We need a hot-swap fan module for our new 1U network switch. Four sit side by side in the rear, and a technician changes one from the aisle while the switch runs: one hand, no tools, a few seconds. Plan on 100,000 a year, built and tested for 11 dollars, of which the fan will eat about half. We assemble in house, and our usual suppliers cover casting, moulding, machining, press work, extrusion, circuit boards and wiring.

The switch is fixed. Each bay is 50.1 mm wide and 41.6 high, with stops 70 in from the rear face; the module's front sits flush with that face. Seen from the aisle, the bay's right wall has a window at mid-height, starting just under 1 mm in, to lock into. Power and signals use a 2 x 10 card-edge socket, 0.8 pitch, 12.6 wide, for a 1.6 card 9 wide. It sits 5.5 right of the bay's centre; the card's mid-plane is 11.7 above the bay floor and its end 79 in. The host board is 1.6 thick and slotted on both sides of the socket. A host status lamp shines upward 18.8 left of centre, 69.6 in, and must be visible from the aisle. Supply is 12 V, 7 W at most once running, with speed control and speed feedback.

Each module must carry off 70 W at 15 K rise against 180 Pa, blowing out at the rear; our colour for that is red. Keep radio noise in and a 5 mm ball out. Nothing may project over 32 mm, because of cables, and 125 g is the limit. It has to stay put under a 70 N pull, release with under 15 N, survive a 50 N squeeze and push home with under 40 N. The air reaches 60 °C. Plastic parts we make must be V-0, except trifles under 2 g.

## Design

**What the bay and the heat ask for**

Carrying 70 W at 15 K in air at 60 °C takes 70 / (1.06 x 1005 x 15) = 4.4 l/s; in air at 20 °C the same flow would carry 80 W. Some air will leak back round the fan, so I allow about 6.1 l/s through the rotor.

A 40 x 40 x 28 axial fan fits the height. The one I choose takes 5.9 W and gives 535 Pa shut and 11.3 l/s free. On a straight line between those points it gives about 245 Pa at 6.1 l/s, and about a tenth less in the thinner hot air. A double fan 56 deep would reach 65.5 mm in, where the board's support must go.

The other loads are the 70 N pull through handle and latch, and the 50 N squeeze.

**A body with no floor or lid**

The fan is 40 high. With 0.8 sheet above and below it would be 41.6, exactly the bay, with no play. So the carrier has a front, two side walls, and flanges only 9 long at top and bottom. The bay closes the rest.

A plated plastic body would need its screening added. A zinc casting would need trimming, plating and tapping. At 100,000 a year a progressive die makes the whole carrier from precoated steel coil, threads' collars included, and I expect the 11 dollars to favour it. About 5,900 mm² of sheet weighs 37 g at 0.8. At 1.2 it would weigh 56 g and take the module past 125 g.

The walls stand full height to 42 mm in, then sweep down to rails 10.5 high that run to the stops at 70. This saves about 9 g against full-height walls and leaves the inlet open.

**Sliding faces and one gasket section**

The wall edges are 41.3 apart and stand 0.4 outside the flanges. Three dimples on each wall also stand out 0.4, making 49.8 over them. These slide in the bay with 0.3 of total play in each direction.

They also leave the same 0.55 gap on all four sides, so one gasket section does for all: conductive fabric over foam, 4 wide and 1 high. Play moves the gap between 0.4 and 0.7, so the foam is always squeezed.

**Air to the left, hand to the right**

The fan's axis is 21.7 from the left face, not at the middle. The honeycomb then ends at 40.6 and the handle starts at 42.15. With a centred fan the handle would stand in front of the outer cells. The shift also leaves 6.5 between fan and right wall for latch and leads. A red moulded baffle closes that gap at the fan's inner end.

The honeycomb has cells 4.3 across flats with webs of 0.85, which is (4.3 / 5.15)² = 70% open within the pattern.

Three ears folded from the flanges seat the fan. Two have collars that give M3 1.8 of thread. One length of screw, M3 x 35, serves both, though the lower one also holds the baffle and a washer. The fourth fan hole carries the light pipe.

**A latch that one squeeze releases**

A thumbscrew needs several turns and can be left loose. A moulded arm, held preloaded at 60 °C, would creep. I use a leaf of hard 301 stainless, 0.6 x 12, riveted inside the right wall and preloaded against it by 1.5 degrees. Two catches lanced at 25 degrees ride in past the panel and spring into the bay's window. Their outer corners stand 1.3 beyond the bay wall, 1.2 with the play against us.

Under 70 N each catch takes 35 N at a lever of 2.43. Its section modulus is 2.8 x 0.6² / 6 = 0.168 mm³, so bending is 506 MPa and the total with direct load about 530. I expect a yield near 1,150.

From its root to the tab's middle the leaf is about 37.5 long, so its stiffness is 3 x 190,000 x 0.216 / 37.5³ = 2.3 N/mm. The catches clear after about 2.3 of tab travel. With 1.0 of preload that takes about 8 N.

A black tab is moulded onto the leaf's end. Its nose lands on a ledge in the handle after 4.65, so a hard squeeze goes into plastic and not into the spring. The same grip then pulls the module out.

**The handle**

It is a D in red PC-ABS V0, 28 out and 5.5 thick, cored from the right. Two thread-forming screws from inside the carrier hold it, so nothing can be undone from the aisle. A 70 N knock sideways puts 70 x 28 / 2.75 / 2 = 360 N on each screw. I estimate that the thread holds about 650 N, to be tested.

**Finding the socket blind**

The board's own edge is the plug, which saves a connector, and the fan's leads are soldered straight into the board, which saves another. Ground fingers are to be the longest, so that ground meets first.

The board sits on a moulded guide. Two prongs reach 5.5 past the board's end and close to a throat of 12.8 on the 12.6 socket, with 1.4 of lead-in a side. A ramped lip passes under the host board and the prongs ride over it, which sets the height. The rails meet the bay's stops, so the board takes no end load.

A steel bridge 1.0 thick ties the rails together and carries guide and board. Its tenons are staked in the rails, with the heads flush in shallow embosses. One pair is spaced unevenly, so it fits only one way.

**Bringing the lamp to the aisle**

A clear polycarbonate pipe of 2.5 runs from a 45 degree prism above the lamp, over the bridge and through the fan's free hole, to a round window in the front. Two lugs snap into the left wall.

**Making and assembling**

Carrier, bridge and latch come from progressive dies. Handle, guide, baffle, tab and light pipe are injection moulded with draft. The board is routed from panels, the gaskets are cut from a continuous profile and the label from film. Fan, screws, washers, rivets and clinch nut are bought.

1. Press the nut into the bridge, spread the rails, and stake the bridge in.
2. Slide the latch in from the front, tab already on, and rivet it.
3. Screw on the handle from inside.
4. Thread the pipe through the fan and fit both together.
5. Add the baffle, then the lower fan screw under the bridge, then the upper.
6. Solder the leads; fit guide and board with one screw.
7. Stick on gaskets and label.

**Check against the brief**

- Bay: met as drawn, 49.8 x 41.3 over the sliding faces in 50.1 x 41.6, if the folds' errors stay within the 0.3 of play; gaskets and catches give way.
- Locking window: not shown yet. The catches' ends lie 0.98 in and the window starts just under 1, so their length must be set from the tolerances up to the rails' ends.
- Projection: met, 28 of 32.
- One hand, no tools: met, the grip that squeezes the tab also pulls. The few seconds are to be tested.
- Red for air out: met, by the handle.
- Socket: blind mating to be tested; the prongs lead the card's end by 5.5.
- Mass: met, 110 g of 125, with the fan 53 and the carrier 37.
- Power: met, 5.9 W of 7 running; two of the fan's four leads carry speed control and feedback.
- 5 mm ball: met, 4.3 in the cells and 3.2 beside the latch, about 4 when it is squeezed.
- V-0: met, PC-ABS V0 for handle, tab, baffle and guide, given a grade rated V-0 at the 1.1 of the handle's ribs; the light pipe, the label and the gaskets are under 2 g each.
- 70 W against 180 Pa: to be tested, with little margin in hot air once the grille has taken its share. About 1.7 l/s may leak back over and under the fan, as there is no lid. That stays open; if the flow falls short, foam strips must close these gaps.
- 70 N pull: to be tested. Stress peaks at the ends of the catches' slits may come close to yield, so rounded ends must be worked out there.
- Release under 15 N: to be tested, about 8 N expected. A flat jaw on the tab's outer third alone may not free it.
- 50 N squeeze: to be tested. Outside the bay, pushing the tab outward can bend the leaf for good from about 25 N. A stop for that direction isn't in the model yet and must be added.
- Push home under 40 N: to be tested.
- 60 °C: to be tested, chiefly the baffle's creep under its screw.
- Radio: to be tested. The latch's notch is the largest opening.
- Lamp: brightness to be tested.
- 11 dollars: not costed; quotes for fan and parts, and times for assembly and test, are needed before release. The one-piece carrier, the board as plug, soldered leads and single gasket section serve it.

design.py (build123d, millimetres) builds the pieces and their assembly, and ends with product, the parts list, where each made piece names the folder of its shop programs. Its other words: bodies: what moves as one, the first standing still; joins: how the copies of a body hold; joints: a tree, each at 0 in the pose drawn; flexible: thin and springy; stops: copies that meet at the end of a range; cables: drawn only; order: each copy with the way it comes from, and how far; show: about six seconds of the product at work; stands: false if it is held, hung or bolted down; mounted: what a wall, door or bench holds; set: formed after fitting; part_of: the larger machine; limbs: a latch, tab or flap that bends as part of its piece; yearly: how many are made in a year; spec: the ratings, loads, sizes and flows of such a product; tools: tool points with their payload.

FILE: design.py
"""Hot-swap fan module for a 1U network switch.

Sizes are in the carrier's own frame: x across the grille, y inward from its face, z up from half height.
The assembly is turned so that the handle points along +x."""
import math

from build123d import *


# Fan, a bought unit; standard face: fan 40, holes on a 32 square
FAN, FAN_DEPTH, FAN_PITCH, FAN_HOLE = 40, 28, 32, 3.5
FAN_FLANGE, FAN_CORNER, FAN_DUCT, FAN_RIB = 4, 3.5, 42.4, 6.4
FAN_BORE, FAN_HUB, FAN_BASE, VANES, BLADES = 38, 24, 8, 7, 5
ARROW, ARROW_H, ARROW_ANGLE = [(-3, 0.3), (1, 0.3), (1, 0.9), (3, 0)], 0.3, 30  # half of a raised arrow for flow or rotation
FAN_X, FAN_Y = 21.7, 9.5  # its axis and its outlet face in the carrier
FAN_BACK, CORNER = FAN_Y + FAN_DEPTH, FAN_PITCH / 2

# Carrier, about its half height. It slides on its walls' edges and dimples, with 0.3 of play each way
W, H, WALL_H, T, BEND_R = 49, 40.5, 41.3, 0.8, 0.7
FOLD = BEND_R + T
WALL_L, RAIL_L, RAIL_H, SWEEP_R, WALL_R, NICK = 42, 70, 10.5, 25, 1.8, 1.5
FLANGE_L, FLANGE_GAP, EAR_W, EAR_END, RELIEF_W, RELIEF_Y = 9, 0.15, 5.2, 2.8, 1.4, 7.2
EARS = {1: (-1, 1), -1: (1,)}  # top and bottom flange: the fan's corners that get an ear
SCREWED = [(-1, 1), (1, -1)]  # the fan's corners that get a screw
M3, M3_CLEAR, COLLAR_H, FAN_SCREW_L = 3, 3.4, 1, 35  # both screws alike, tightened to 0.25 N m
CELL, WEB, CELL_R, ROWS, COLUMNS, FIELD_Z = 4.3, 0.85, 0.4, 9, 7, (-17.8, 17.9)
CELL_PITCH = CELL + WEB
ROW_PITCH = CELL_PITCH * math.sin(math.radians(60))
DIMPLE_D, DIMPLE_H, DIMPLE_R = 3.2, 0.4, 0.5
DIMPLE_Y, DIMPLE_Z, RAIL_DIMPLE = 14.5, {-1: 15, 1: 11}, (48.5, -16.5)  # outward, left and right
DIMPLES = {side: [(DIMPLE_Y, z), (DIMPLE_Y, -z), RAIL_DIMPLE] for side, z in DIMPLE_Z.items()}
WINDOW, WINDOW_AT = (3.6, 7.2), (40, -13.2)  # takes the light pipe's lugs
NOTCH_X, NOTCH_H, NOTCH_L = 44.4, 13, 8  # the latch's way out, round the right front corner
BOSS_D, BOSS_H, RIVET_HOLE, RIVET_Y, RIVET_Z = 4.6, 1.2, 2.1, 33.5, 3  # one emboss sinks both rivets' heads

# Gaskets, plated fabric over foam, squeezed to 0.55 in the bay
GASKET_W, GASKET_H, GASKET_Y, GASKET_L = 4, 1, 3.2, 47
SIDE_GASKET_L, SIDE_GASKET_Z, RIGHT_GASKET_Y = 37.5, -1.3, NOTCH_L + GASKET_W / 2 + 0.2
AXIS_Z = H / 2 + GASKET_H

# Bridge
BRIDGE_Y, BRIDGE_W, BRIDGE_Z, BRIDGE_T = 60.5, 16, -12.8, 1
TENON_W, TENON_Y, SLOT_PLAY, SLOT_H = 4.8, 5.2, 0.3, 1.2
TENONS = {-1: (-TENON_Y, TENON_Y), 1: (-TENON_Y, 3.5)}  # left and right; the uneven pair lets it in one way only
STAKE_L, STAKE_W, STAKE_END, STAKE_H = 5.8, 1.7, 2, 0.25
STAKE_SEAT = (6.7, 2.8)  # the staked heads lie flush in a shallow emboss, not in a coined recess
NUT_D, NUT_H, NUT_HOLE, NUT_SHANK = 6.3, 1.5, 4.2, 0.9  # self-clinching nut M3 under the bridge
BRIDGE_TOP, BRIDGE_END = BRIDGE_Z + BRIDGE_T / 2, BRIDGE_Y + BRIDGE_W / 2 + 0.1

# Inward embosses of the walls: side, y, z, size of the top, its corner radius, depth
EMBOSSES = [(1, RIVET_Y, 0, (BOSS_D, BOSS_D + 2 * RIVET_Z), 2, BOSS_H),
            *[(side, BRIDGE_Y + y, BRIDGE_Z, STAKE_SEAT, T, STAKE_H) for side in TENONS for y in TENONS[side]]]

# Light pipe; it runs through the fan's lower left hole
PIPE_D, PIPE_HOLE, PIPE_X, PIPE_Z = 2.5, 2.7, FAN_X - CORNER, -16.5  # its window stands one thickness off the bend
PIPE_JOG, PIPE_LIFT = (2, 8.5), -CORNER - PIPE_Z  # up to the middle of the fan's hole
PIPE_RISE, PIPE_END, PRISM_DROP = (42.5, 52), 70.6, 3.6
LUG_PLAY, LUG_SLIT, LUG_BITE, LUG_WEB = 0.1, 1, 0.7, 1.6
PIPE_RIB = (3.1, 5, 1)  # centres the pipe in the fan's hole, which keeps the lugs in their window

# Handle
HANDLE_X, HANDLE_T, HANDLE_R, HANDLE_OUT, HANDLE_EDGE = 44.9, 5.5, 19.7, 28, 1.3
OPENING_H, OPENING_L, OPENING_R, OPENING_EDGE = 23.5, 11.5, 2, 0.9
LABEL_R, LABEL_Y, LABEL_T, LABEL_PLAY = 18.2, -12.5, 0.25, 0.3
HANDLE_SCREW_Z, PILOT_D, PILOT_L, HANDLE_HOLE, HANDLE_WALL, POCKET_Y = 16.5, 1.85, 9.5, 2.4, 2.2, -10.5
LEG_CORE, LEG_CORE_AT = (7.5, 1.3), (-5.3, 13.6)  # beside each screw
GRIP_W, GRIP_SINK, RIBS, RIB_PITCH = 15, 1.2, 4, 4  # a ribbed flat for a finger or a gripper's jaw
LEDGE_T, LEDGE_L, LEDGE_H = 1.4, 3.5, 21.5  # the tab lands here and ends the latch's stroke

# Latch: a leaf that rises from its riveted pad to the wall, and runs on along it as a blade; z is outward
LEAF_W, LEAF_T, LEAF_R = 12, 0.6, 2.4
LEAF_ANGLE, LEAF_Y, LEAF_PAD = 3.5, 29.5, 7.5
LEAF_FREE = 1.5  # degrees of preload against the wall
RAMP_L = BOSS_H / math.sin(math.radians(LEAF_ANGLE)) - (2 * LEAF_R + LEAF_T) * math.tan(math.radians(LEAF_ANGLE / 2))

# Blade and release tab: x runs outward from the grille's face
KNEE_X = RAMP_L * math.cos(math.radians(LEAF_ANGLE)) + (2 * LEAF_R + LEAF_T) * math.sin(math.radians(LEAF_ANGLE)) - LEAF_Y
CATCH_X, CATCH_L, CATCH_W, CATCH_Y, CATCH_R, SLOT_END = -7.5, 5.8, 2.8, 2.45, 0.9, 2
CATCH_ANGLE = 25  # two lanced ramps, whose ends reach 1.2 behind the edge of the switch's rear panel
BLADE_END, EYE_X, EYE_D = 9.8, 6.2, 3  # the tab is moulded on, and keyed through the eye
TAB_X, TAB_END, TAB_W, TAB_WALL, TAB_R = 2.6, 13.5, 20.5, 1.2, 4
TAB_STEP = 10.8  # beyond it only the outer wall runs on, over the handle's ledge
TAB_WINDOW, TAB_WINDOW_AT = (4, 2.6), (7.4, 6.8)
TAB_PIN_D, TAB_PIN_Y = 1.5, 4.5  # marks of the pins that hold the blade on the windows' posts

# Baffle, about the fan's axis
BAFFLE_T, BAFFLE_X, BAFFLE_R, BAFFLE_EDGE = 3, (11.3, W - T - 0.4 - FAN_X), 3, 0.4
PEG_D, PEG_L, LEAD_NOTCH, LEAD_X, LEAD_Z = 3.3, 4, 2.4, 21.6, -9

# Board and guide, about their screw; tongue and throat fit a 2 x 10 card-edge socket of 0.8 pitch (HSEC8 type: card 9 wide, body 12.6)
BOARD_AT, BOARD_Z, BOARD_T = (30, 63.5), 2.4, 1.6
BOARD_W, BOARD_BACK, BOARD_NECK, TONGUE_W, TONGUE_END = 12.4, -11.5, 8.5, 9, 15.5
TONGUE_CORNER, BEVEL, BEVEL_L = 0.5, 30, 0.9
BOARD_HOLE, PIN_D, PIN_HOLE, PIN_SLOT, PINS = 3.2, 1.92, 2, 2.6, [(-3.2, 5), (-3.2, -7)]  # the second hole is a slot
PEGS, GUIDE_PEG_L = [(-4.6, 2.3), (-4.6, -8)], 0.9  # like the pins, but under the guide and into the bridge
LEAD_D, LEAD_HOLE = 0.9, 0.8
LEADS = {"red": (0.9, -6.9), "black": (4.6, -9.6), "yellow": (3.6, -6.9), "brown": (1.9, -9.6)}
GUIDE_IN, GUIDE_WALL, GUIDE_H, GUIDE_BACK, GUIDE_GAP_Y = 6.9, 1.2, 4.4, -12, -5
PRONG = [(8.5, 0), (12, -0.5), (17, -0.5), (21, 0.9)]  # how far a prong stands outside its wall, along y
SKIRT_H, SKIRT_START, SKIRT_END, PRONG_LIFT, PRONG_R = 3, 5.4, 17, 1.5, 8
LIP = [(9, -1.7), (14.7, -1.7), (SKIRT_END - 0.3, -2.5)]  # its top passes under the host's board, as the prongs ride onto it
GUIDE_FLOOR, GUIDE_BOSS, PIN_SEAT, PIN_H = 1.2, 7.2, 2.6, 5
WASHER_T, LOCK_D, LOCK_T = 0.5, 5.6, 1
DRAFT = 1

LOW = (Align.CENTER, Align.CENTER, Align.MIN)
FROM_X = (Align.MIN, Align.CENTER)


def fold(plane, width, angle, r=BEND_R, t=T):
    """A bend that starts on the plane's y axis and turns toward its z, and the plane of the flat after it."""
    with BuildPart() as bend:
        with BuildSketch(Plane.YZ):
            Rectangle(width, t, align=(Align.CENTER, Align.MIN))
        revolve(axis=Axis((0, 0, r + t), (0, -1, 0)), revolution_arc=angle)
    return plane.location * bend.part, after(plane, angle, r, t)


def after(plane, angle, r, t):
    return Plane(plane.location * Pos(0, 0, r + t) * Rot(0, -angle, 0) * Pos(0, 0, -r - t))


def grille_cells():
    """The honeycomb in x and z, cut square at its border and clear of the light pipe."""
    with BuildSketch() as cells:
        with Locations([(FAN_X + (k - (COLUMNS - 0.5) / 2 - row % 2 / 2) * CELL_PITCH, FIELD_Z[0] + row * ROW_PITCH)
                        for row in range(ROWS) for k in range(row == 0, COLUMNS + (0 < row < ROWS - 1))]):
            RegularPolygon(CELL / 2, 6, major_radius=False, rotation=30)
        with Locations((FAN_X, FIELD_Z[0])):
            Rectangle((COLUMNS + 0.5) * CELL_PITCH - WEB, FIELD_Z[1] - FIELD_Z[0], align=(Align.CENTER, Align.MIN), mode=Mode.INTERSECT)
        fillet(cells.vertices(), CELL_R)
        with Locations((PIPE_X, PIPE_Z)):
            Circle(PIPE_HOLE / 2 + WEB, mode=Mode.SUBTRACT)
    return cells.sketch


def wall_outline():
    """A side wall in y and z."""
    top, low, rail = WALL_H / 2, -WALL_H / 2, RAIL_H - WALL_H / 2
    with BuildSketch() as wall:
        Polygon((FOLD, FOLD - H / 2), (FOLD + NICK, low), (RAIL_L, low), (RAIL_L, rail), (WALL_L, rail), (WALL_L, top), (FOLD + NICK, top), (FOLD, H / 2 - FOLD), align=None)
        fillet(wall.vertices().sort_by_distance((WALL_L, rail))[0], SWEEP_R)
        fillet([*wall.vertices().group_by(Axis.X)[-1], wall.vertices().sort_by_distance((WALL_L, top))[0]], WALL_R)
    return wall.sketch


def flange_outline(up):
    """The top or bottom flange in x and y, relieved beside its ears."""
    edge = T + FLANGE_GAP
    with BuildSketch() as flange:
        Polygon((FOLD, FOLD), (W - FOLD, FOLD), (W - edge, FOLD + NICK), (W - edge, FLANGE_L), (edge, FLANGE_L), (edge, FOLD + NICK), align=None)
        fillet(flange.vertices().group_by(Axis.Y)[-1], WALL_R)
        for side in EARS[up]:
            with Locations((FAN_X + side * CORNER, FAN_Y - FOLD)):
                Rectangle(EAR_W, FOLD, align=(Align.CENTER, Align.MIN), mode=Mode.SUBTRACT)
            with Locations((FAN_X + side * CORNER, RELIEF_Y + FOLD)), GridLocations(EAR_W + RELIEF_W, 0, 2, 1):
                SlotOverall(2 * FOLD, RELIEF_W, rotation=90, mode=Mode.SUBTRACT)
    return flange.sketch


def ear_outline():
    """An ear, from the end of its bend along x."""
    with BuildSketch() as ear:
        Rectangle(H / 2 - FOLD - CORNER + EAR_END, EAR_W, align=FROM_X)
        fillet(ear.vertices().group_by(Axis.X)[-1], WALL_R)
    return ear.sketch


def dome():
    with BuildPart() as dimple:
        with BuildSketch(Plane.XZ):
            with BuildLine():
                FilletPolyline((0, DIMPLE_H), (DIMPLE_D / 2, DIMPLE_H), (DIMPLE_D / 2 + DIMPLE_H, 0), radius=DIMPLE_R)
                Polyline((DIMPLE_D / 2 + DIMPLE_H, 0), (0, 0), (0, DIMPLE_H))
            make_face()
        revolve()
    return dimple.part


def make_carrier():
    cells, wall, ear, dimple = grille_cells(), wall_outline(), ear_outline(), dome()
    flanges = {up: flange_outline(up) for up in EARS}
    with BuildPart() as carrier:
        with BuildSketch(Plane.XZ):
            with Locations((FOLD, 0)):
                Rectangle(W - 2 * FOLD, H - 2 * FOLD, align=FROM_X)
            with Locations((PIPE_X, PIPE_Z)):
                Circle(PIPE_HOLE / 2, mode=Mode.SUBTRACT)
            with Locations((HANDLE_X, HANDLE_SCREW_Z), (HANDLE_X, -HANDLE_SCREW_Z)):
                Circle(HANDLE_HOLE / 2, mode=Mode.SUBTRACT)
        extrude(amount=-T)
        for side in (-1, 1):
            add(fold(Plane((W / 2 + side * (W / 2 - FOLD), 0, 0), (side, 0, 0), (0, 1, 0)), H - 2 * FOLD, 90)[0])
            with BuildSketch(Plane.YZ.offset((W - T) * (side > 0))):
                add(wall)
            extrude(amount=T)
            for depth, mode in ((0, Mode.ADD), (T, Mode.SUBTRACT)):
                with Locations([Pos(W / 2 + side * (W / 2 - depth), *at) * Rot(0, side * 90, 0) for at in DIMPLES[side]]):
                    add(dimple, mode=mode)
        for up, flange in flanges.items():
            add(fold(Plane((W / 2, 0, up * (H / 2 - FOLD)), (0, 0, up), (0, 1, 0)), W - 2 * FOLD, 90)[0])
            with BuildSketch(Plane.XY.offset(up * H / 2)):
                add(flange)
            extrude(amount=T, dir=(0, 0, -up))
            for side in EARS[up]:
                bend, face = fold(Plane((FAN_X + side * CORNER, FAN_Y - FOLD, up * H / 2), (0, 1, 0), (0, 0, -up)), EAR_W, 90)
                add(bend)
                with BuildSketch(face):
                    add(ear)
                extrude(amount=T)
                if (side, up) in SCREWED:  # tapped collar
                    with Locations(face.location * Pos(H / 2 - FOLD - CORNER, 0)):
                        Cylinder((M3 + T) / 2, T + COLLAR_H, align=LOW)
                        Cylinder(M3 / 2, T + COLLAR_H, align=LOW, mode=Mode.SUBTRACT)
        with Locations((NOTCH_X, 0, 0)):
            Box(W - NOTCH_X, NOTCH_L, NOTCH_H, align=(Align.MIN, Align.MIN, Align.CENTER), mode=Mode.SUBTRACT)
        with Locations((0, *WINDOW_AT)):
            Box(2 * T, *WINDOW, mode=Mode.SUBTRACT)
        for side, y, z, (long, high), r, h in EMBOSSES:
            for depth, mode in ((T, Mode.ADD), (0, Mode.SUBTRACT)):
                with BuildSketch(Plane.YZ.offset(W / 2 + side * (W / 2 - depth))), Locations((y, z)):
                    RectangleRounded(long + 2 * h, high + 2 * h, r + h)
                extrude(amount=-side * h, taper=45, mode=mode)
        for side, tenons in TENONS.items():
            with Locations([(W / 2 + side * W / 2, BRIDGE_Y + y, BRIDGE_Z) for y in tenons]):
                Box(4 * T, TENON_W + SLOT_PLAY, SLOT_H, mode=Mode.SUBTRACT)
        with Locations([Pos(W, RIVET_Y, z) * Rot(0, -90, 0) for z in (-RIVET_Z, RIVET_Z)]):
            Cylinder(RIVET_HOLE / 2, BOSS_H + T, align=LOW, mode=Mode.SUBTRACT)
        extrude(Plane.XZ * cells, T, dir=(0, 1, 0), mode=Mode.SUBTRACT)
    return carrier.part


def pin_holes(hole, slot):
    """Cuts a round hole, and a slot that points at it, from the open sketch."""
    with Locations(hole):
        Circle(PIN_HOLE / 2, mode=Mode.SUBTRACT)
    with Locations(slot):
        SlotOverall(PIN_SLOT, PIN_HOLE, rotation=90, mode=Mode.SUBTRACT)


def bridge_outline(proud=0):
    """Its shoulders hold the rails apart, and its tenons pass through them."""
    with BuildSketch() as strip:
        Rectangle(W - 2 * (T + STAKE_H), BRIDGE_W)
        with Locations([(side * (W / 2 - STAKE_H + (proud - T) / 2), y) for side in TENONS for y in TENONS[side]]):
            Rectangle(T + proud, TENON_W)
        with Locations((BOARD_AT[0] - W / 2, BOARD_AT[1] - BRIDGE_Y)):
            Circle(NUT_HOLE / 2, mode=Mode.SUBTRACT)
            pin_holes(*PEGS)
    return strip.sketch


def make_bridge(proud=0):
    """With proud: the blank, whose tenons stand out so far before they are staked."""
    outline = bridge_outline(proud)
    with BuildPart() as bridge:
        extrude(Pos(0, 0, -BRIDGE_T / 2) * outline, BRIDGE_T)
        if not proud:
            for side, tenons in TENONS.items():
                with BuildSketch(Plane.YZ.offset(side * W / 2)), Locations([(y, 0) for y in tenons]):
                    Rectangle(TENON_W, BRIDGE_T)
                    with GridLocations(STAKE_L - STAKE_END, 0, 2, 1):
                        RectangleRounded(STAKE_END, STAKE_W, T / 2)
                extrude(amount=-side * STAKE_H)
    return bridge.part


BLADE = Plane((LEAF_Y, 0, BOSS_H))


def pad_outline():
    with BuildSketch() as pad:
        Rectangle(LEAF_PAD, LEAF_W, align=(Align.MAX, Align.CENTER))
        fillet(pad.vertices().group_by(Axis.X)[0], WALL_R)
        with Locations([(LEAF_Y - RIVET_Y, y) for y in (-RIVET_Z, RIVET_Z)]):
            Circle(RIVET_HOLE / 2, mode=Mode.SUBTRACT)
    return pad.sketch


def blade_outline():
    """With the slots that the catches rise from."""
    with BuildSketch() as blade:
        with Locations((KNEE_X, 0)):
            Rectangle(BLADE_END - KNEE_X, LEAF_W, align=FROM_X)
        fillet(blade.vertices().group_by(Axis.X)[-1], LEAF_T / 2)
        with Locations((CATCH_X, -CATCH_Y), (CATCH_X, CATCH_Y)):
            Rectangle(SLOT_END - CATCH_X, CATCH_W, align=FROM_X, mode=Mode.SUBTRACT)
        fillet(blade.vertices().filter_by_position(Axis.X, 0, TAB_X), LEAF_T / 2)
        with Locations((EYE_X, 0)):
            Circle(EYE_D / 2, mode=Mode.SUBTRACT)
    return blade.sketch


def catch_outline():
    with BuildSketch() as catch:
        Rectangle(CATCH_L, CATCH_W, align=FROM_X)
        fillet(catch.vertices().group_by(Axis.X)[-1], CATCH_R)
    return catch.sketch


def make_latch():
    root, ramp = fold(Plane.XY, LEAF_W, LEAF_ANGLE, LEAF_R, LEAF_T)
    knee, _ = fold(Plane(BLADE.location * Pos(KNEE_X, 0, LEAF_T) * Rot(0, 180, 0)), LEAF_W, LEAF_ANGLE, LEAF_R, LEAF_T)
    bends, flats = [root, knee], [pad_outline(), ramp * Rectangle(RAMP_L, LEAF_W, align=FROM_X), BLADE * blade_outline()]
    for y in (-CATCH_Y, CATCH_Y):
        bend, face = fold(Plane(BLADE.location * Pos(CATCH_X, y)), CATCH_W, CATCH_ANGLE, LEAF_R, LEAF_T)
        bends.append(bend)
        flats.append(face * catch_outline())
    with BuildPart() as latch:
        add(bends)
        for flat in flats:
            extrude(flat, LEAF_T)
    return latch.part


def make_release_tab():
    blade = blade_outline()
    with BuildPart() as tab:
        with BuildSketch(Plane.XY.offset(LEAF_T), mode=Mode.PRIVATE) as outline:
            with Locations((TAB_X, 0)):
                Rectangle(TAB_END - TAB_X, TAB_W, align=FROM_X)
            fillet(outline.vertices().group_by(Axis.X)[-1], TAB_R)
        extrude(outline.sketch, -LEAF_T - TAB_WALL, taper=DRAFT)
        split(bisect_by=Plane.YZ.offset(TAB_STEP), keep=Keep.BOTTOM)
        extrude(outline.sketch, TAB_WALL, taper=DRAFT)
        fillet(tab.edges().group_by(Axis.Z)[-1], TAB_WALL / 3)
        extrude(blade, LEAF_T, mode=Mode.SUBTRACT)
        with BuildSketch(Plane.XY.offset(LEAF_T)), Locations((TAB_WINDOW_AT[0], 0)), GridLocations(0, 2 * TAB_WINDOW_AT[1], 1, 2):
            Rectangle(*TAB_WINDOW)
        extrude(amount=-LEAF_T - TAB_WALL, taper=-DRAFT, mode=Mode.SUBTRACT)
        with Locations([(TAB_WINDOW_AT[0], y, LEAF_T) for y in (-TAB_PIN_Y, TAB_PIN_Y)]):
            Cylinder(TAB_PIN_D / 2, TAB_WALL, align=LOW, mode=Mode.SUBTRACT)
    return tab.part


def d_shape(radius, start, corner):
    """The part of a circle about the handle's centre that lies outside y = start."""
    with BuildSketch() as d:
        with Locations((HANDLE_R - HANDLE_OUT, 0)):
            Circle(radius)
        split(bisect_by=Plane.YZ.offset(start), keep=Keep.BOTTOM)
        fillet(d.vertices(), corner)
    return d.sketch


def handle_pockets():
    """Coring from the right, ribbed under the grip and open to the window where the tab lands"""
    with BuildPart() as pockets:
        with BuildSketch(Plane.YZ.offset(HANDLE_T / 2)) as rooms:
            with Locations((HANDLE_R - HANDLE_OUT, 0)):
                Circle(HANDLE_R - HANDLE_WALL)
            split(bisect_by=Plane.YZ.offset(POCKET_Y), keep=Keep.BOTTOM)
            RectangleRounded(2 * (OPENING_L + HANDLE_WALL), OPENING_H + 2 * HANDLE_WALL, OPENING_R + HANDLE_WALL, mode=Mode.SUBTRACT)
            with GridLocations(0, RIB_PITCH, 1, RIBS):
                Rectangle(2 * HANDLE_OUT, HANDLE_WALL / 2, mode=Mode.SUBTRACT)
            fillet(rooms.vertices().filter_by(lambda v: abs(v.Y) < GRIP_W / 2 or v.X > POCKET_Y - 0.1), HANDLE_WALL / 3)
        extrude(amount=HANDLE_WALL - HANDLE_T, taper=DRAFT)
        fillet(pockets.edges().group_by(Axis.X)[0], HANDLE_WALL / 4)
        with BuildSketch(Plane.YZ.offset(HANDLE_T / 2)), Locations((LEG_CORE_AT[0], 0)), GridLocations(0, 2 * LEG_CORE_AT[1], 1, 2):
            SlotOverall(*LEG_CORE)
        extrude(amount=HANDLE_WALL - HANDLE_T, taper=DRAFT)
        with Locations((HANDLE_T / 2, -OPENING_L, 0)):
            Box(GRIP_SINK, HANDLE_OUT - OPENING_L, GRIP_W, align=(Align.MAX, Align.MAX, Align.CENTER))
        with BuildSketch(Plane.YZ.offset(HANDLE_T / 2)), Locations((-OPENING_L, 0)):
            RectangleRounded(2 * LEDGE_L, LEDGE_H, HANDLE_WALL / 4)
        extrude(amount=LEDGE_T - HANDLE_T, taper=DRAFT)
    return pockets.part


def handle_pilots():
    with BuildPart() as pilots:
        with BuildSketch(Plane.XZ), GridLocations(0, 2 * HANDLE_SCREW_Z, 1, 2):
            Circle(PILOT_D / 2)
        extrude(amount=PILOT_L, taper=DRAFT / 2)
    return pilots.part

def make_handle():
    pockets, pilots, field = handle_pockets(), handle_pilots(), d_shape(LABEL_R, LABEL_Y, 1.5)
    with BuildPart() as handle:
        with BuildSketch(Plane.YZ):  # a ring, of which the handle is the outer half
            SlotOverall(2 * HANDLE_OUT, 2 * HANDLE_R)
        extrude(amount=HANDLE_T / 2, taper=DRAFT)
        fillet(handle.edges().group_by(Axis.X)[-1], HANDLE_EDGE)
        with BuildSketch(Plane.YZ):
            RectangleRounded(2 * OPENING_L, OPENING_H, OPENING_R)
        extrude(amount=HANDLE_T / 2, taper=-DRAFT, mode=Mode.SUBTRACT)
        fillet(handle.faces().sort_by(Axis.X)[-1].inner_wires()[0].edges(), OPENING_EDGE)
        mirror(about=Plane.YZ)
        split(bisect_by=Plane.XZ)
        add(pockets, mode=Mode.SUBTRACT)
        with BuildSketch(Plane.YZ.offset(-HANDLE_T / 2)):
            add(field)
        extrude(amount=LABEL_T, mode=Mode.SUBTRACT)
        add(pilots, mode=Mode.SUBTRACT)
    return handle.part


def make_label():
    field = d_shape(LABEL_R - LABEL_PLAY, LABEL_Y - LABEL_PLAY, 1.5)
    with BuildPart() as label:
        extrude(field, LABEL_T)
    return label.part


def gasket_section():
    with BuildSketch() as section:
        Ellipse(GASKET_W / 2, GASKET_H)
        split(bisect_by=Plane.XZ, keep=Keep.BOTTOM)
    return section.sketch


def make_gasket(length=GASKET_L):
    section = gasket_section()
    with BuildPart() as gasket:
        extrude(section, length / 2, both=True)
    return gasket.part


def make_light_pipe():
    """About the middle of its round end; the prism at the inner end looks down at the host's lamp."""
    high = BRIDGE_TOP + PIPE_HOLE / 2 - PIPE_Z
    way = list(zip([0, *PIPE_JOG, *PIPE_RISE, PIPE_END - PIPE_HOLE], [0, 0, PIPE_LIFT, PIPE_LIFT, high, high]))
    r, leg = PIPE_HOLE / 2, BRIDGE_END - PIPE_END
    lug_y, lug_z = WINDOW_AT[0], WINDOW_AT[1] - PIPE_Z
    lug_w, lug_h = (size - 2 * LUG_PLAY for size in WINDOW)
    with BuildPart() as pipe:
        with BuildLine(Plane.YZ):
            Line(*way[:2])
            for start, end, after_end in (way[1:4], way[3:]):
                middle = ((start[0] + end[0]) / 2, (start[1] + end[1]) / 2)
                TangentArc(start, middle, tangent=(1, 0))
                TangentArc(end, middle, tangent=(-1, 0))
                Line(end, after_end)
        with BuildSketch(Plane.XZ):
            Circle(PIPE_D / 2)
        sweep()
        with BuildSketch(Plane.YZ), Locations((PIPE_END, high)):
            Polygon((leg, -PRISM_DROP), (0, -PRISM_DROP), (0, -r), (-2 * r, r), (-3 * r, r), (-3 * r, -r), (leg, -r), align=None)
        extrude(amount=r, both=True)
        with Locations((0, FAN_BACK - 1, PIPE_LIFT)):
            Box(*PIPE_RIB)
        with Locations((0, lug_y, lug_z)):
            Box(LUG_WEB, lug_w, lug_h)
        with BuildSketch(Plane.YZ):
            with Locations((lug_y, lug_z)), GridLocations(0, (lug_h + LUG_SLIT) / 2, 1, 2):
                Rectangle(lug_w, (lug_h - LUG_SLIT) / 2)
        extrude(amount=T - LUG_BITE - PIPE_X, taper=DRAFT / 2)
    return pipe.part


def make_baffle():
    with BuildPart() as baffle:
        with BuildSketch() as outline:
            with Locations((BAFFLE_X[0], 0)):
                Rectangle(BAFFLE_X[1] - BAFFLE_X[0], FAN, align=FROM_X)
            fillet(outline.vertices().group_by(Axis.X)[0], BAFFLE_R)
            Circle(FAN_BORE / 2, mode=Mode.SUBTRACT)
            fillet(outline.vertices().group_by(Axis.X)[0].filter_by(lambda v: abs(v.Y) < CORNER), 0.5)
            with Locations((BAFFLE_X[1], -LEAD_Z)):
                SlotCenterToCenter(2 * (BAFFLE_X[1] - LEAD_X), LEAD_NOTCH, mode=Mode.SUBTRACT)
        extrude(amount=BAFFLE_T, taper=DRAFT)
        fillet(baffle.edges().group_by(Axis.Z)[-1], BAFFLE_EDGE)
        with Locations((CORNER, CORNER)):
            Hole(M3_CLEAR / 2)
        with BuildSketch(), Locations((CORNER, -CORNER)):
            Circle(PEG_D / 2)
        extrude(amount=-PEG_L, taper=DRAFT)
    return baffle.part


def board_outline():
    neck = BOARD_NECK + (BOARD_W - TONGUE_W) / 2
    edge = [(BOARD_W / 2, BOARD_BACK), (BOARD_W / 2, BOARD_NECK), (TONGUE_W / 2, neck), (TONGUE_W / 2, TONGUE_END - TONGUE_CORNER), (TONGUE_W / 2 - TONGUE_CORNER, TONGUE_END)]
    return edge + [(-x, y) for x, y in edge[::-1]]


def make_board():
    with BuildPart() as board:
        with BuildSketch():
            Polygon(*board_outline(), align=None)
            Circle(BOARD_HOLE / 2, mode=Mode.SUBTRACT)
            pin_holes(*PINS)
            with Locations(*LEADS.values()):
                Circle(LEAD_HOLE / 2, mode=Mode.SUBTRACT)
        extrude(amount=BOARD_T)
        with BuildSketch(Plane.YZ), Locations((TONGUE_END, 0), (TONGUE_END, BOARD_T)):
            rise = BEVEL_L * math.tan(math.radians(BEVEL))
            Polygon((-BEVEL_L, 0), (0, -rise), (0, rise), align=None)
        extrude(amount=TONGUE_W, both=True, mode=Mode.SUBTRACT)
    return board.part


def guide_wall(side, start, end, height):
    """A wall from y = start to end, which runs out into a flared prong."""
    line = [(GUIDE_BACK, 0), *PRONG]
    inner, outer = ([(side * (x + out), y) for y, out in line] for x in (GUIDE_IN, GUIDE_IN + GUIDE_WALL))
    with BuildPart() as wall:
        with BuildSketch() as plan:
            Polygon(*(outer + inner[::-1])[::side], align=None)
            fillet(plan.vertices().filter_by_position(Axis.Y, PRONG[0][0], PRONG[-2][0]), PRONG_R)
            with Locations((0, (start + end) / 2)):
                Rectangle(W, end - start, mode=Mode.INTERSECT)
        extrude(amount=height)
        if height > 0:
            draft(wall.faces().filter_by(Plane.XY, reverse=True), Plane.XY, DRAFT)
    return wall.part


def make_guide():
    tip, half = PRONG[-1][0], GUIDE_IN + GUIDE_WALL / 2
    walls = [guide_wall(1, GUIDE_GAP_Y, tip, GUIDE_H), guide_wall(-1, GUIDE_BACK, tip, GUIDE_H)]
    skirts = [guide_wall(side, SKIRT_START, SKIRT_END, -SKIRT_H) for side in (-1, 1)]
    with BuildPart() as guide:
        add(walls + skirts)
        with BuildSketch(Plane.YZ):
            Polygon((SKIRT_END, 0), LIP[-1], (LIP[-1][0], -SKIRT_H), (tip, -SKIRT_H), (tip, PRONG_LIFT), align=None)
        extrude(amount=W, both=True, mode=Mode.SUBTRACT)
        with BuildSketch(Plane.YZ):
            Polygon((LIP[0][0], -SKIRT_H), (LIP[-1][0], -SKIRT_H), *LIP[::-1], align=None)
        extrude(amount=GUIDE_IN, both=True)
        with BuildSketch():  # floor, cut away under the leads
            Polygon((-half, BOARD_BACK), (-1, BOARD_BACK), (-1, GUIDE_GAP_Y + 0.5), (half, GUIDE_GAP_Y + 0.5), (half, BOARD_NECK), (-half, BOARD_NECK), align=None)
        extrude(amount=GUIDE_FLOOR)
        Cylinder(GUIDE_BOSS / 2, BOARD_Z, align=LOW)
        with Locations(PINS):
            Cylinder(PIN_SEAT / 2, BOARD_Z, align=LOW)
            Cylinder(PIN_D / 2, PIN_H, align=LOW)
        with Locations([(*peg, -GUIDE_PEG_L) for peg in PEGS]):
            Cylinder(PIN_D / 2, GUIDE_PEG_L, align=LOW)
        fillet(guide.edges().filter_by(GeomType.CIRCLE).filter_by(lambda e: abs(e.radius - PIN_D / 2) < 0.01 and not -0.1 < e.center().Z < GUIDE_H), PIN_D / 6)
        Hole(M3_CLEAR / 2)
    return guide.part


def make_fan_frame():
    """Outlet on z = 0; the air runs toward -z."""
    bell = [(FAN_DUCT / 2 + 2, FAN_FLANGE), (FAN_DUCT / 2, FAN_FLANGE + 2)]
    with BuildPart() as frame:
        with BuildSketch(Plane.XZ):
            Polygon((0, FAN_FLANGE), *bell, *[(r, FAN_DEPTH - z) for r, z in bell[::-1]], (0, FAN_DEPTH - FAN_FLANGE), align=None)
        revolve()
        with BuildSketch(Plane(Rot(0, 0, -ARROW_ANGLE) * Plane.XZ.offset(FAN_DUCT / 2 - ARROW_H).location)):
            for along, turn in ((FAN_DEPTH / 2 - 3, -90), (FAN_DEPTH / 2 + 4, 0)):
                with Locations((0, along)):
                    Polygon(*[(x, -y) for x, y in ARROW], *ARROW[-2::-1], align=None, rotation=turn)
        extrude(amount=2 * ARROW_H)
        Box(FAN, FAN, FAN_DEPTH, align=LOW, mode=Mode.INTERSECT)
        with BuildSketch(Plane.XY, Plane.XY.offset(FAN_DEPTH - FAN_FLANGE)):
            RectangleRounded(FAN, FAN, FAN_CORNER)
        extrude(amount=FAN_FLANGE)
        with GridLocations(FAN_PITCH, FAN_PITCH, 2, 2):
            Cylinder(FAN_RIB / 2, FAN_DEPTH, align=LOW)
            Hole(FAN_HOLE / 2)
        Hole(FAN_BORE / 2)
        Cylinder(FAN_HUB / 2, FAN_BASE, align=LOW)
        with PolarLocations((FAN_HUB + FAN_BORE) / 4, VANES), Locations((0, 0, FAN_BASE / 2)):
            Box((FAN_BORE - FAN_HUB) / 2 + 1, 1, FAN_BASE - 1, rotation=(20, 0, 0))
    return frame.part


def make_fan_rotor():
    low, high, tip = FAN_BASE + 0.5, FAN_DEPTH - 1, FAN_BORE / 2 - 0.5
    with BuildPart() as blade:
        for r, lean in ((FAN_HUB / 2 - 4, 55), (tip + 1, 32)):
            c, s = math.cos(math.radians(lean)), math.sin(math.radians(lean))
            half = (high - low - 3) / s / 2
            with BuildSketch(Plane((r, 0, (low + high) / 2), (0, c, s), (1, 0, 0))):
                with BuildLine():
                    ThreePointArc((-half, 0), (0, 2), (half, 0))
                    ThreePointArc((half, 0), (0, 1), (-half, 0))
                make_face()
        loft()
        Cylinder(tip, high, align=LOW, mode=Mode.INTERSECT)
    with BuildPart() as rotor:
        with Locations((0, 0, low)):
            Cylinder(FAN_HUB / 2, high - low, align=LOW)
        fillet(rotor.edges().group_by(Axis.Z)[-1], 2)
        with PolarLocations(0, BLADES):
            add(blade.part)
    return rotor.part


def make_screw(d, length, head, high):
    """Pan head with a cross recess."""
    with BuildPart() as screw:
        Cylinder(head / 2, high, align=LOW)
        fillet(screw.edges().group_by(Axis.Z)[-1], high / 2)
        with Locations((0, 0, high)), PolarLocations(0, 2, angular_range=180):
            Box(head / 2, d / 4, high, mode=Mode.SUBTRACT)
        with Locations((0, 0, -length)):
            Cylinder(d / 2, length, align=LOW)
    return screw.part


def make_washer(outside, thick):
    with BuildPart() as washer:
        Cylinder(outside / 2, thick, align=LOW)
        Hole(BOARD_HOLE / 2)
    return washer.part


def make_clinch_nut():
    with BuildPart() as nut:
        Cylinder(NUT_D / 2, NUT_H, align=LOW)
        with Locations((0, 0, -NUT_SHANK)):
            Cylinder(NUT_HOLE / 2, NUT_SHANK, align=LOW)
        Hole(M3 / 2)
    return nut.part


def make_rivet():
    """Solid rivet of 2, as set"""
    with BuildPart() as rivet:
        with BuildSketch(Plane.XZ):
            with BuildLine():
                Polyline((1.75, 0), (1, 0), (1, -T - LEAF_T), (1.75, -T - LEAF_T))
                RadiusArc((1.75, -T - LEAF_T), (0, -T - LEAF_T - 1.2), 1.9)
                Line((0, -T - LEAF_T - 1.2), (0, 1.2))
                RadiusArc((0, 1.2), (1.75, 0), 1.9)
            make_face()
        revolve()
    return rivet.part


LEAF_X = W - T - BOSS_H - LEAF_T
BOARD_TOP = BRIDGE_TOP + BOARD_Z + BOARD_T
INWARD = Rot(-90, 0, 0)
OUT, IN, LEFT, RIGHT, UP, DOWN = (1, 0, 0), (-1, 0, 0), (0, -1, 0), (0, 1, 0), (0, 0, 1), (0, 0, -1)


def point(x, y, z):
    return [-y, x, z + AXIS_Z]


def at(x, y, z):
    return Location(point(x, y, z), (0, 0, 90))


if __name__ == "__main__":
    latch_at = at(LEAF_X, LEAF_Y, 0) * Plane((0, 0, 0), (0, -1, 0), (1, 0, 0)).location
    gasket, rivet, washer, handle_screw = make_gasket(), make_rivet(), make_washer(7, WASHER_T), make_screw(2.2, PILOT_L, 4.2, 1.8)
    side_gasket, fan_screw = make_gasket(SIDE_GASKET_L), make_screw(M3, FAN_SCREW_L, 5.6, 2.4)
    assembly = Compound(children=[
        at(0, 0, 0) * make_carrier(),  # Carrier-1
        at(W / 2, BRIDGE_Y, BRIDGE_Z) * make_bridge(),  # Bridge-1
        at(*BOARD_AT, BRIDGE_TOP - BRIDGE_T) * Rot(180, 0, 0) * make_clinch_nut(),  # Clinch nut-1
        latch_at * make_latch(),  # Latch-1
        latch_at * BLADE.location * make_release_tab(),  # Release tab-1
        *[at(W - BOSS_H, RIVET_Y, z) * Rot(0, 90, 0) * rivet for z in (-RIVET_Z, RIVET_Z)],  # Rivet
        at(HANDLE_X, 0, 0) * make_handle(),  # Handle-1
        at(HANDLE_X - HANDLE_T / 2, 0, 0) * Plane.YZ.location * make_label(),  # Label-1
        *[at(HANDLE_X, T, z) * INWARD * handle_screw for z in (-HANDLE_SCREW_Z, HANDLE_SCREW_Z)],  # Handle screw
        at(FAN_X, FAN_Y, 0) * INWARD * make_fan_frame(),  # Fan frame-1
        at(FAN_X, FAN_Y, 0) * INWARD * make_fan_rotor(),  # Fan rotor-1
        at(FAN_X, FAN_BACK, 0) * INWARD * make_baffle(),  # Baffle-1
        at(FAN_X - CORNER, FAN_BACK, CORNER) * INWARD * fan_screw,  # Fan screw, nylon patch-1
        at(FAN_X + CORNER, FAN_BACK + BAFFLE_T, -CORNER) * INWARD * washer,  # Washer-1
        at(FAN_X + CORNER, FAN_BACK + BAFFLE_T + WASHER_T, -CORNER) * INWARD * fan_screw,  # Fan screw, nylon patch-2
        at(PIPE_X, 0, PIPE_Z) * make_light_pipe(),  # Light pipe-1
        at(*BOARD_AT, BRIDGE_TOP) * make_guide(),  # Guide-1
        at(*BOARD_AT, BRIDGE_TOP + BOARD_Z) * make_board(),  # Board-1
        at(*BOARD_AT, BOARD_TOP) * washer,  # Washer-2
        at(*BOARD_AT, BOARD_TOP + WASHER_T) * make_washer(LOCK_D, LOCK_T),  # Lock washer-1
        at(*BOARD_AT, BOARD_TOP + WASHER_T + LOCK_T) * make_screw(M3, 10, 5.6, 2.4),  # Board screw-1
        *[at(W / 2, GASKET_Y, up * H / 2) * Rot(0, -up * 90, 0) * Rot(0, 0, -90) * gasket for up in (1, -1)],  # Gasket
        at(0, GASKET_Y, SIDE_GASKET_Z) * Rot(0, 0, 90) * side_gasket,  # Side gasket-1
        at(W, RIGHT_GASKET_Y, 0) * Rot(0, 0, -90) * side_gasket,  # Side gasket-2
    ])


def lead(k, colour):
    """From the fan's outlet flange along its side, through the baffle and up into the board."""
    x, z = FAN_X + LEAD_X + k % 2, LEAD_Z + k // 2 - 0.5
    pad_x, pad_y = (a + b for a, b in zip(BOARD_AT, LEADS[colour]))
    way = [(point(FAN_X + FAN / 2, FAN_Y + 1 + k // 2 + k % 2, z), RIGHT), (point(x, FAN_Y + 7, z), IN), (point(x, WALL_L + 6, z), IN),
           (point(BOARD_AT[0] + GUIDE_IN + 1, pad_y + k % 2 - 0.5, BRIDGE_TOP + 1), LEFT), (point(pad_x, pad_y, BOARD_TOP - BOARD_T), UP)]
    return {"d": LEAD_D, "finish": colour + " plastic", "through": [["carrier", *stage] for stage in way]}


LATCH_SWING = math.degrees(math.asin((W - T - HANDLE_X + HANDLE_T / 2 - LEDGE_T) / (LEAF_Y + TAB_END)))
CATCH_TIP = (W + 1.6, 1, 0)
RED, ZINC = "#d01c24 plastic", "zinc steel"
FAN_UNIT = "axial fan 40 x 40 x 28, 12 V 5.9 W, 18000 rpm, 24 CFM 535 Pa, four-wire"
product = {
    "name": "Hot-swap fan module for a 1U network switch",
    "yearly": 100000,
    "pieces": {
        "Carrier": {"folder": "carrier", "material": "galvanised steel DX51D", "finish": ZINC},
        "Bridge": {"folder": "bridge", "material": "galvanised steel DX51D", "finish": ZINC, "set": True},
        "Latch": {"folder": "latch", "material": "stainless spring steel 301", "finish": "stainless steel", "flexible": True},
        "Release tab": {"folder": "release_tab", "material": "PC-ABS V0", "finish": "black plastic"},
        "Handle": {"folder": "handle", "material": "PC-ABS V0", "finish": RED},
        "Label": {"folder": "label", "material": "PET", "finish": "#bcbcc2 plastic"},
        "Baffle": {"folder": "baffle", "material": "PC-ABS V0", "finish": RED},
        "Guide": {"folder": "guide", "material": "PC-ABS V0", "finish": RED},
        "Light pipe": {"folder": "light_pipe", "material": "PC", "finish": "clear"},
        "Board": {"folder": "board", "material": "FR4", "finish": "green plastic"},
        "Gasket": {"folder": "gasket", "material": "foam", "finish": "#b4b4b0 fabric"},  # both kinds: EPDM foam in conductive fabric, with tape
        "Side gasket": {"folder": "side_gasket", "material": "foam", "finish": "#b4b4b0 fabric"},
        "Fan frame": {"bought": FAN_UNIT, "material": "pbt, glass-filled", "finish": "black plastic", "grams": 36},
        "Fan rotor": {"bought": FAN_UNIT, "material": "pbt, glass-filled, on a steel ring magnet", "finish": "black plastic", "grams": 17},
        "Fan screw, nylon patch": {"bought": f"ISO7045 M3x{FAN_SCREW_L}"},  # the patch covers its last 10
        "Board screw": {"bought": "ISO7045 M3x10"},
        "Clinch nut": {"bought": "CLINCH M3"},
        "Handle screw": {"bought": f"TAPPING 2.2x{PILOT_L}"},
        "Washer": {"bought": "ISO7089 M3"},
        "Lock washer": {"bought": "spring lock washer M3, DIN 7980, square section, 3.1 x 5.6 x 1", "material": ZINC, "finish": ZINC, "grams": 0.1},
        "Rivet": {"bought": "RIVET 2x1.4"},
    },
    "bodies": {"carrier": [], "rotor": ["Fan rotor-1"]},
    "joins": [["Bridge-1", "Carrier-1", "stake"], ["Clinch nut-1", "Bridge-1", "press"],
              ["Release tab-1", "Latch-1", "overmould"], ["Light pipe-1", "Carrier-1", "snap"], ["Label-1", "Handle-1", "glue"],
              *[[gasket, "Carrier-1", "glue"] for gasket in ("Gasket-1", "Gasket-2", "Side gasket-1", "Side gasket-2")]],
    "joints": [{"name": "fan", "type": "hinge", "on": "carrier", "moves": "rotor", "at": point(FAN_X, FAN_Y, 0), "axis": IN}],
    "limbs": [{"name": "latch", "of": "Latch-1", "box": [[0.2, -LEAF_W, -1], [LEAF_Y + TAB_END, LEAF_W, 8]], "at": point(LEAF_X, LEAF_Y, 0), "axis": DOWN,
               "range": [0, LATCH_SWING], "with": ["Release tab-1"]}],
    "stops": [{"joint": "latch", "at": LATCH_SWING, "between": ["Release tab-1", "Handle-1"]}],
    "cables": [lead(k, colour) for k, colour in enumerate(LEADS)],  # the fan's own leads, soldered into the board before it is screwed down
    "order": [
        {"put": ["Carrier-1"]},
        {"group": "bridge", "steps": [{"put": ["Bridge-1"]}, {"put": ["Clinch nut-1"], "from": DOWN, "travel": 5}]},
        {"put": ["@bridge"], "from": DOWN, "travel": 15},  # in the staking fixture, which spreads the bare carrier's rails by 1.2 each
        {"group": "latch", "steps": [{"put": ["Latch-1"]}, {"put": ["Release tab-1"], "from": OUT, "travel": 15}]},  # moulded on
        {"put": ["@latch"], "from": OUT, "travel": 45},
        {"put": ["Rivet-1", "Rivet-2"], "from": RIGHT, "travel": 10},
        {"put": ["Handle-1"], "from": OUT, "travel": 20},
        {"put": ["Handle screw-1", "Handle screw-2"], "from": IN, "travel": 80},
        {"group": "fan", "steps": [{"put": ["Fan frame-1", "Fan rotor-1"]}, {"put": ["Light pipe-1"], "path": [[-5, 0, 0], [0, 0, PIPE_LIFT / 2], [-40, 0, 0]]}]},
        {"put": ["@fan"], "path": [[-1, 0, 0], [0, 1, 0], [0, 0, 15], [-10, 0, 0], [0, 0, 35]]},  # it comes out the same way once its screws are undone
        {"put": ["Baffle-1"], "path": [[-5, 0, 0], [0, 0, 45]]},
        {"put": ["Washer-1"], "path": [[-3, 0, 0], [0, 0, -10]]},
        {"put": ["Fan screw, nylon patch-2"], "path": [[-5, 0, 0], [0, 0, -0.15], [-65, 0, 0]]},  # under the bridge, while the fan is still loose
        {"put": ["Fan screw, nylon patch-1"], "from": IN, "travel": 70},
        {"put": ["Guide-1"], "from": UP, "travel": 40},
        {"put": ["Board-1"], "from": UP, "travel": 40},
        {"put": ["Washer-2"], "from": UP, "travel": 35},
        {"put": ["Lock washer-1"], "from": UP, "travel": 35},
        {"put": ["Board screw-1"], "from": UP, "travel": 40},
        {"put": ["Gasket-1"], "from": UP, "travel": 10},
        {"put": ["Gasket-2"], "from": DOWN, "travel": 10},
        {"put": ["Side gasket-1"], "from": LEFT, "travel": 10},
        {"put": ["Side gasket-2"], "from": RIGHT, "travel": 10},
        {"put": ["Label-1"], "from": LEFT, "travel": 10},
    ],
    "show": [{"move": {"latch": LATCH_SWING}, "seconds": 1}, {"move": {"latch": 0}, "seconds": 0.7}, {"move": {"fan": 2160}, "seconds": 4.3, "steady": True}],
    "stands": False, "mounted": ["Carrier-1"], "part_of": "1U network switch",
    "spec": {"size": [112, 52, 42.5], "grams": 110, "volts": 12, "watts": 5.9, "rpm": 18000,
             "mates": [["Fan frame-1", "fan 40"], ["Carrier-1", "fan 40 seat"]],
             "swap": {"pull": OUT, "grip": "Handle-1", "release": "latch", "tools": False},
             "air": {"in": IN, "watts": 80, "rise": 15},
             "loads": [{"on": "Handle-1", "newtons": 70, "way": OUT}, {"joint": "latch", "newtons": 50},
                       {"on": "Latch-1", "newtons": 70, "way": IN, "at": point(*CATCH_TIP)}]},
}
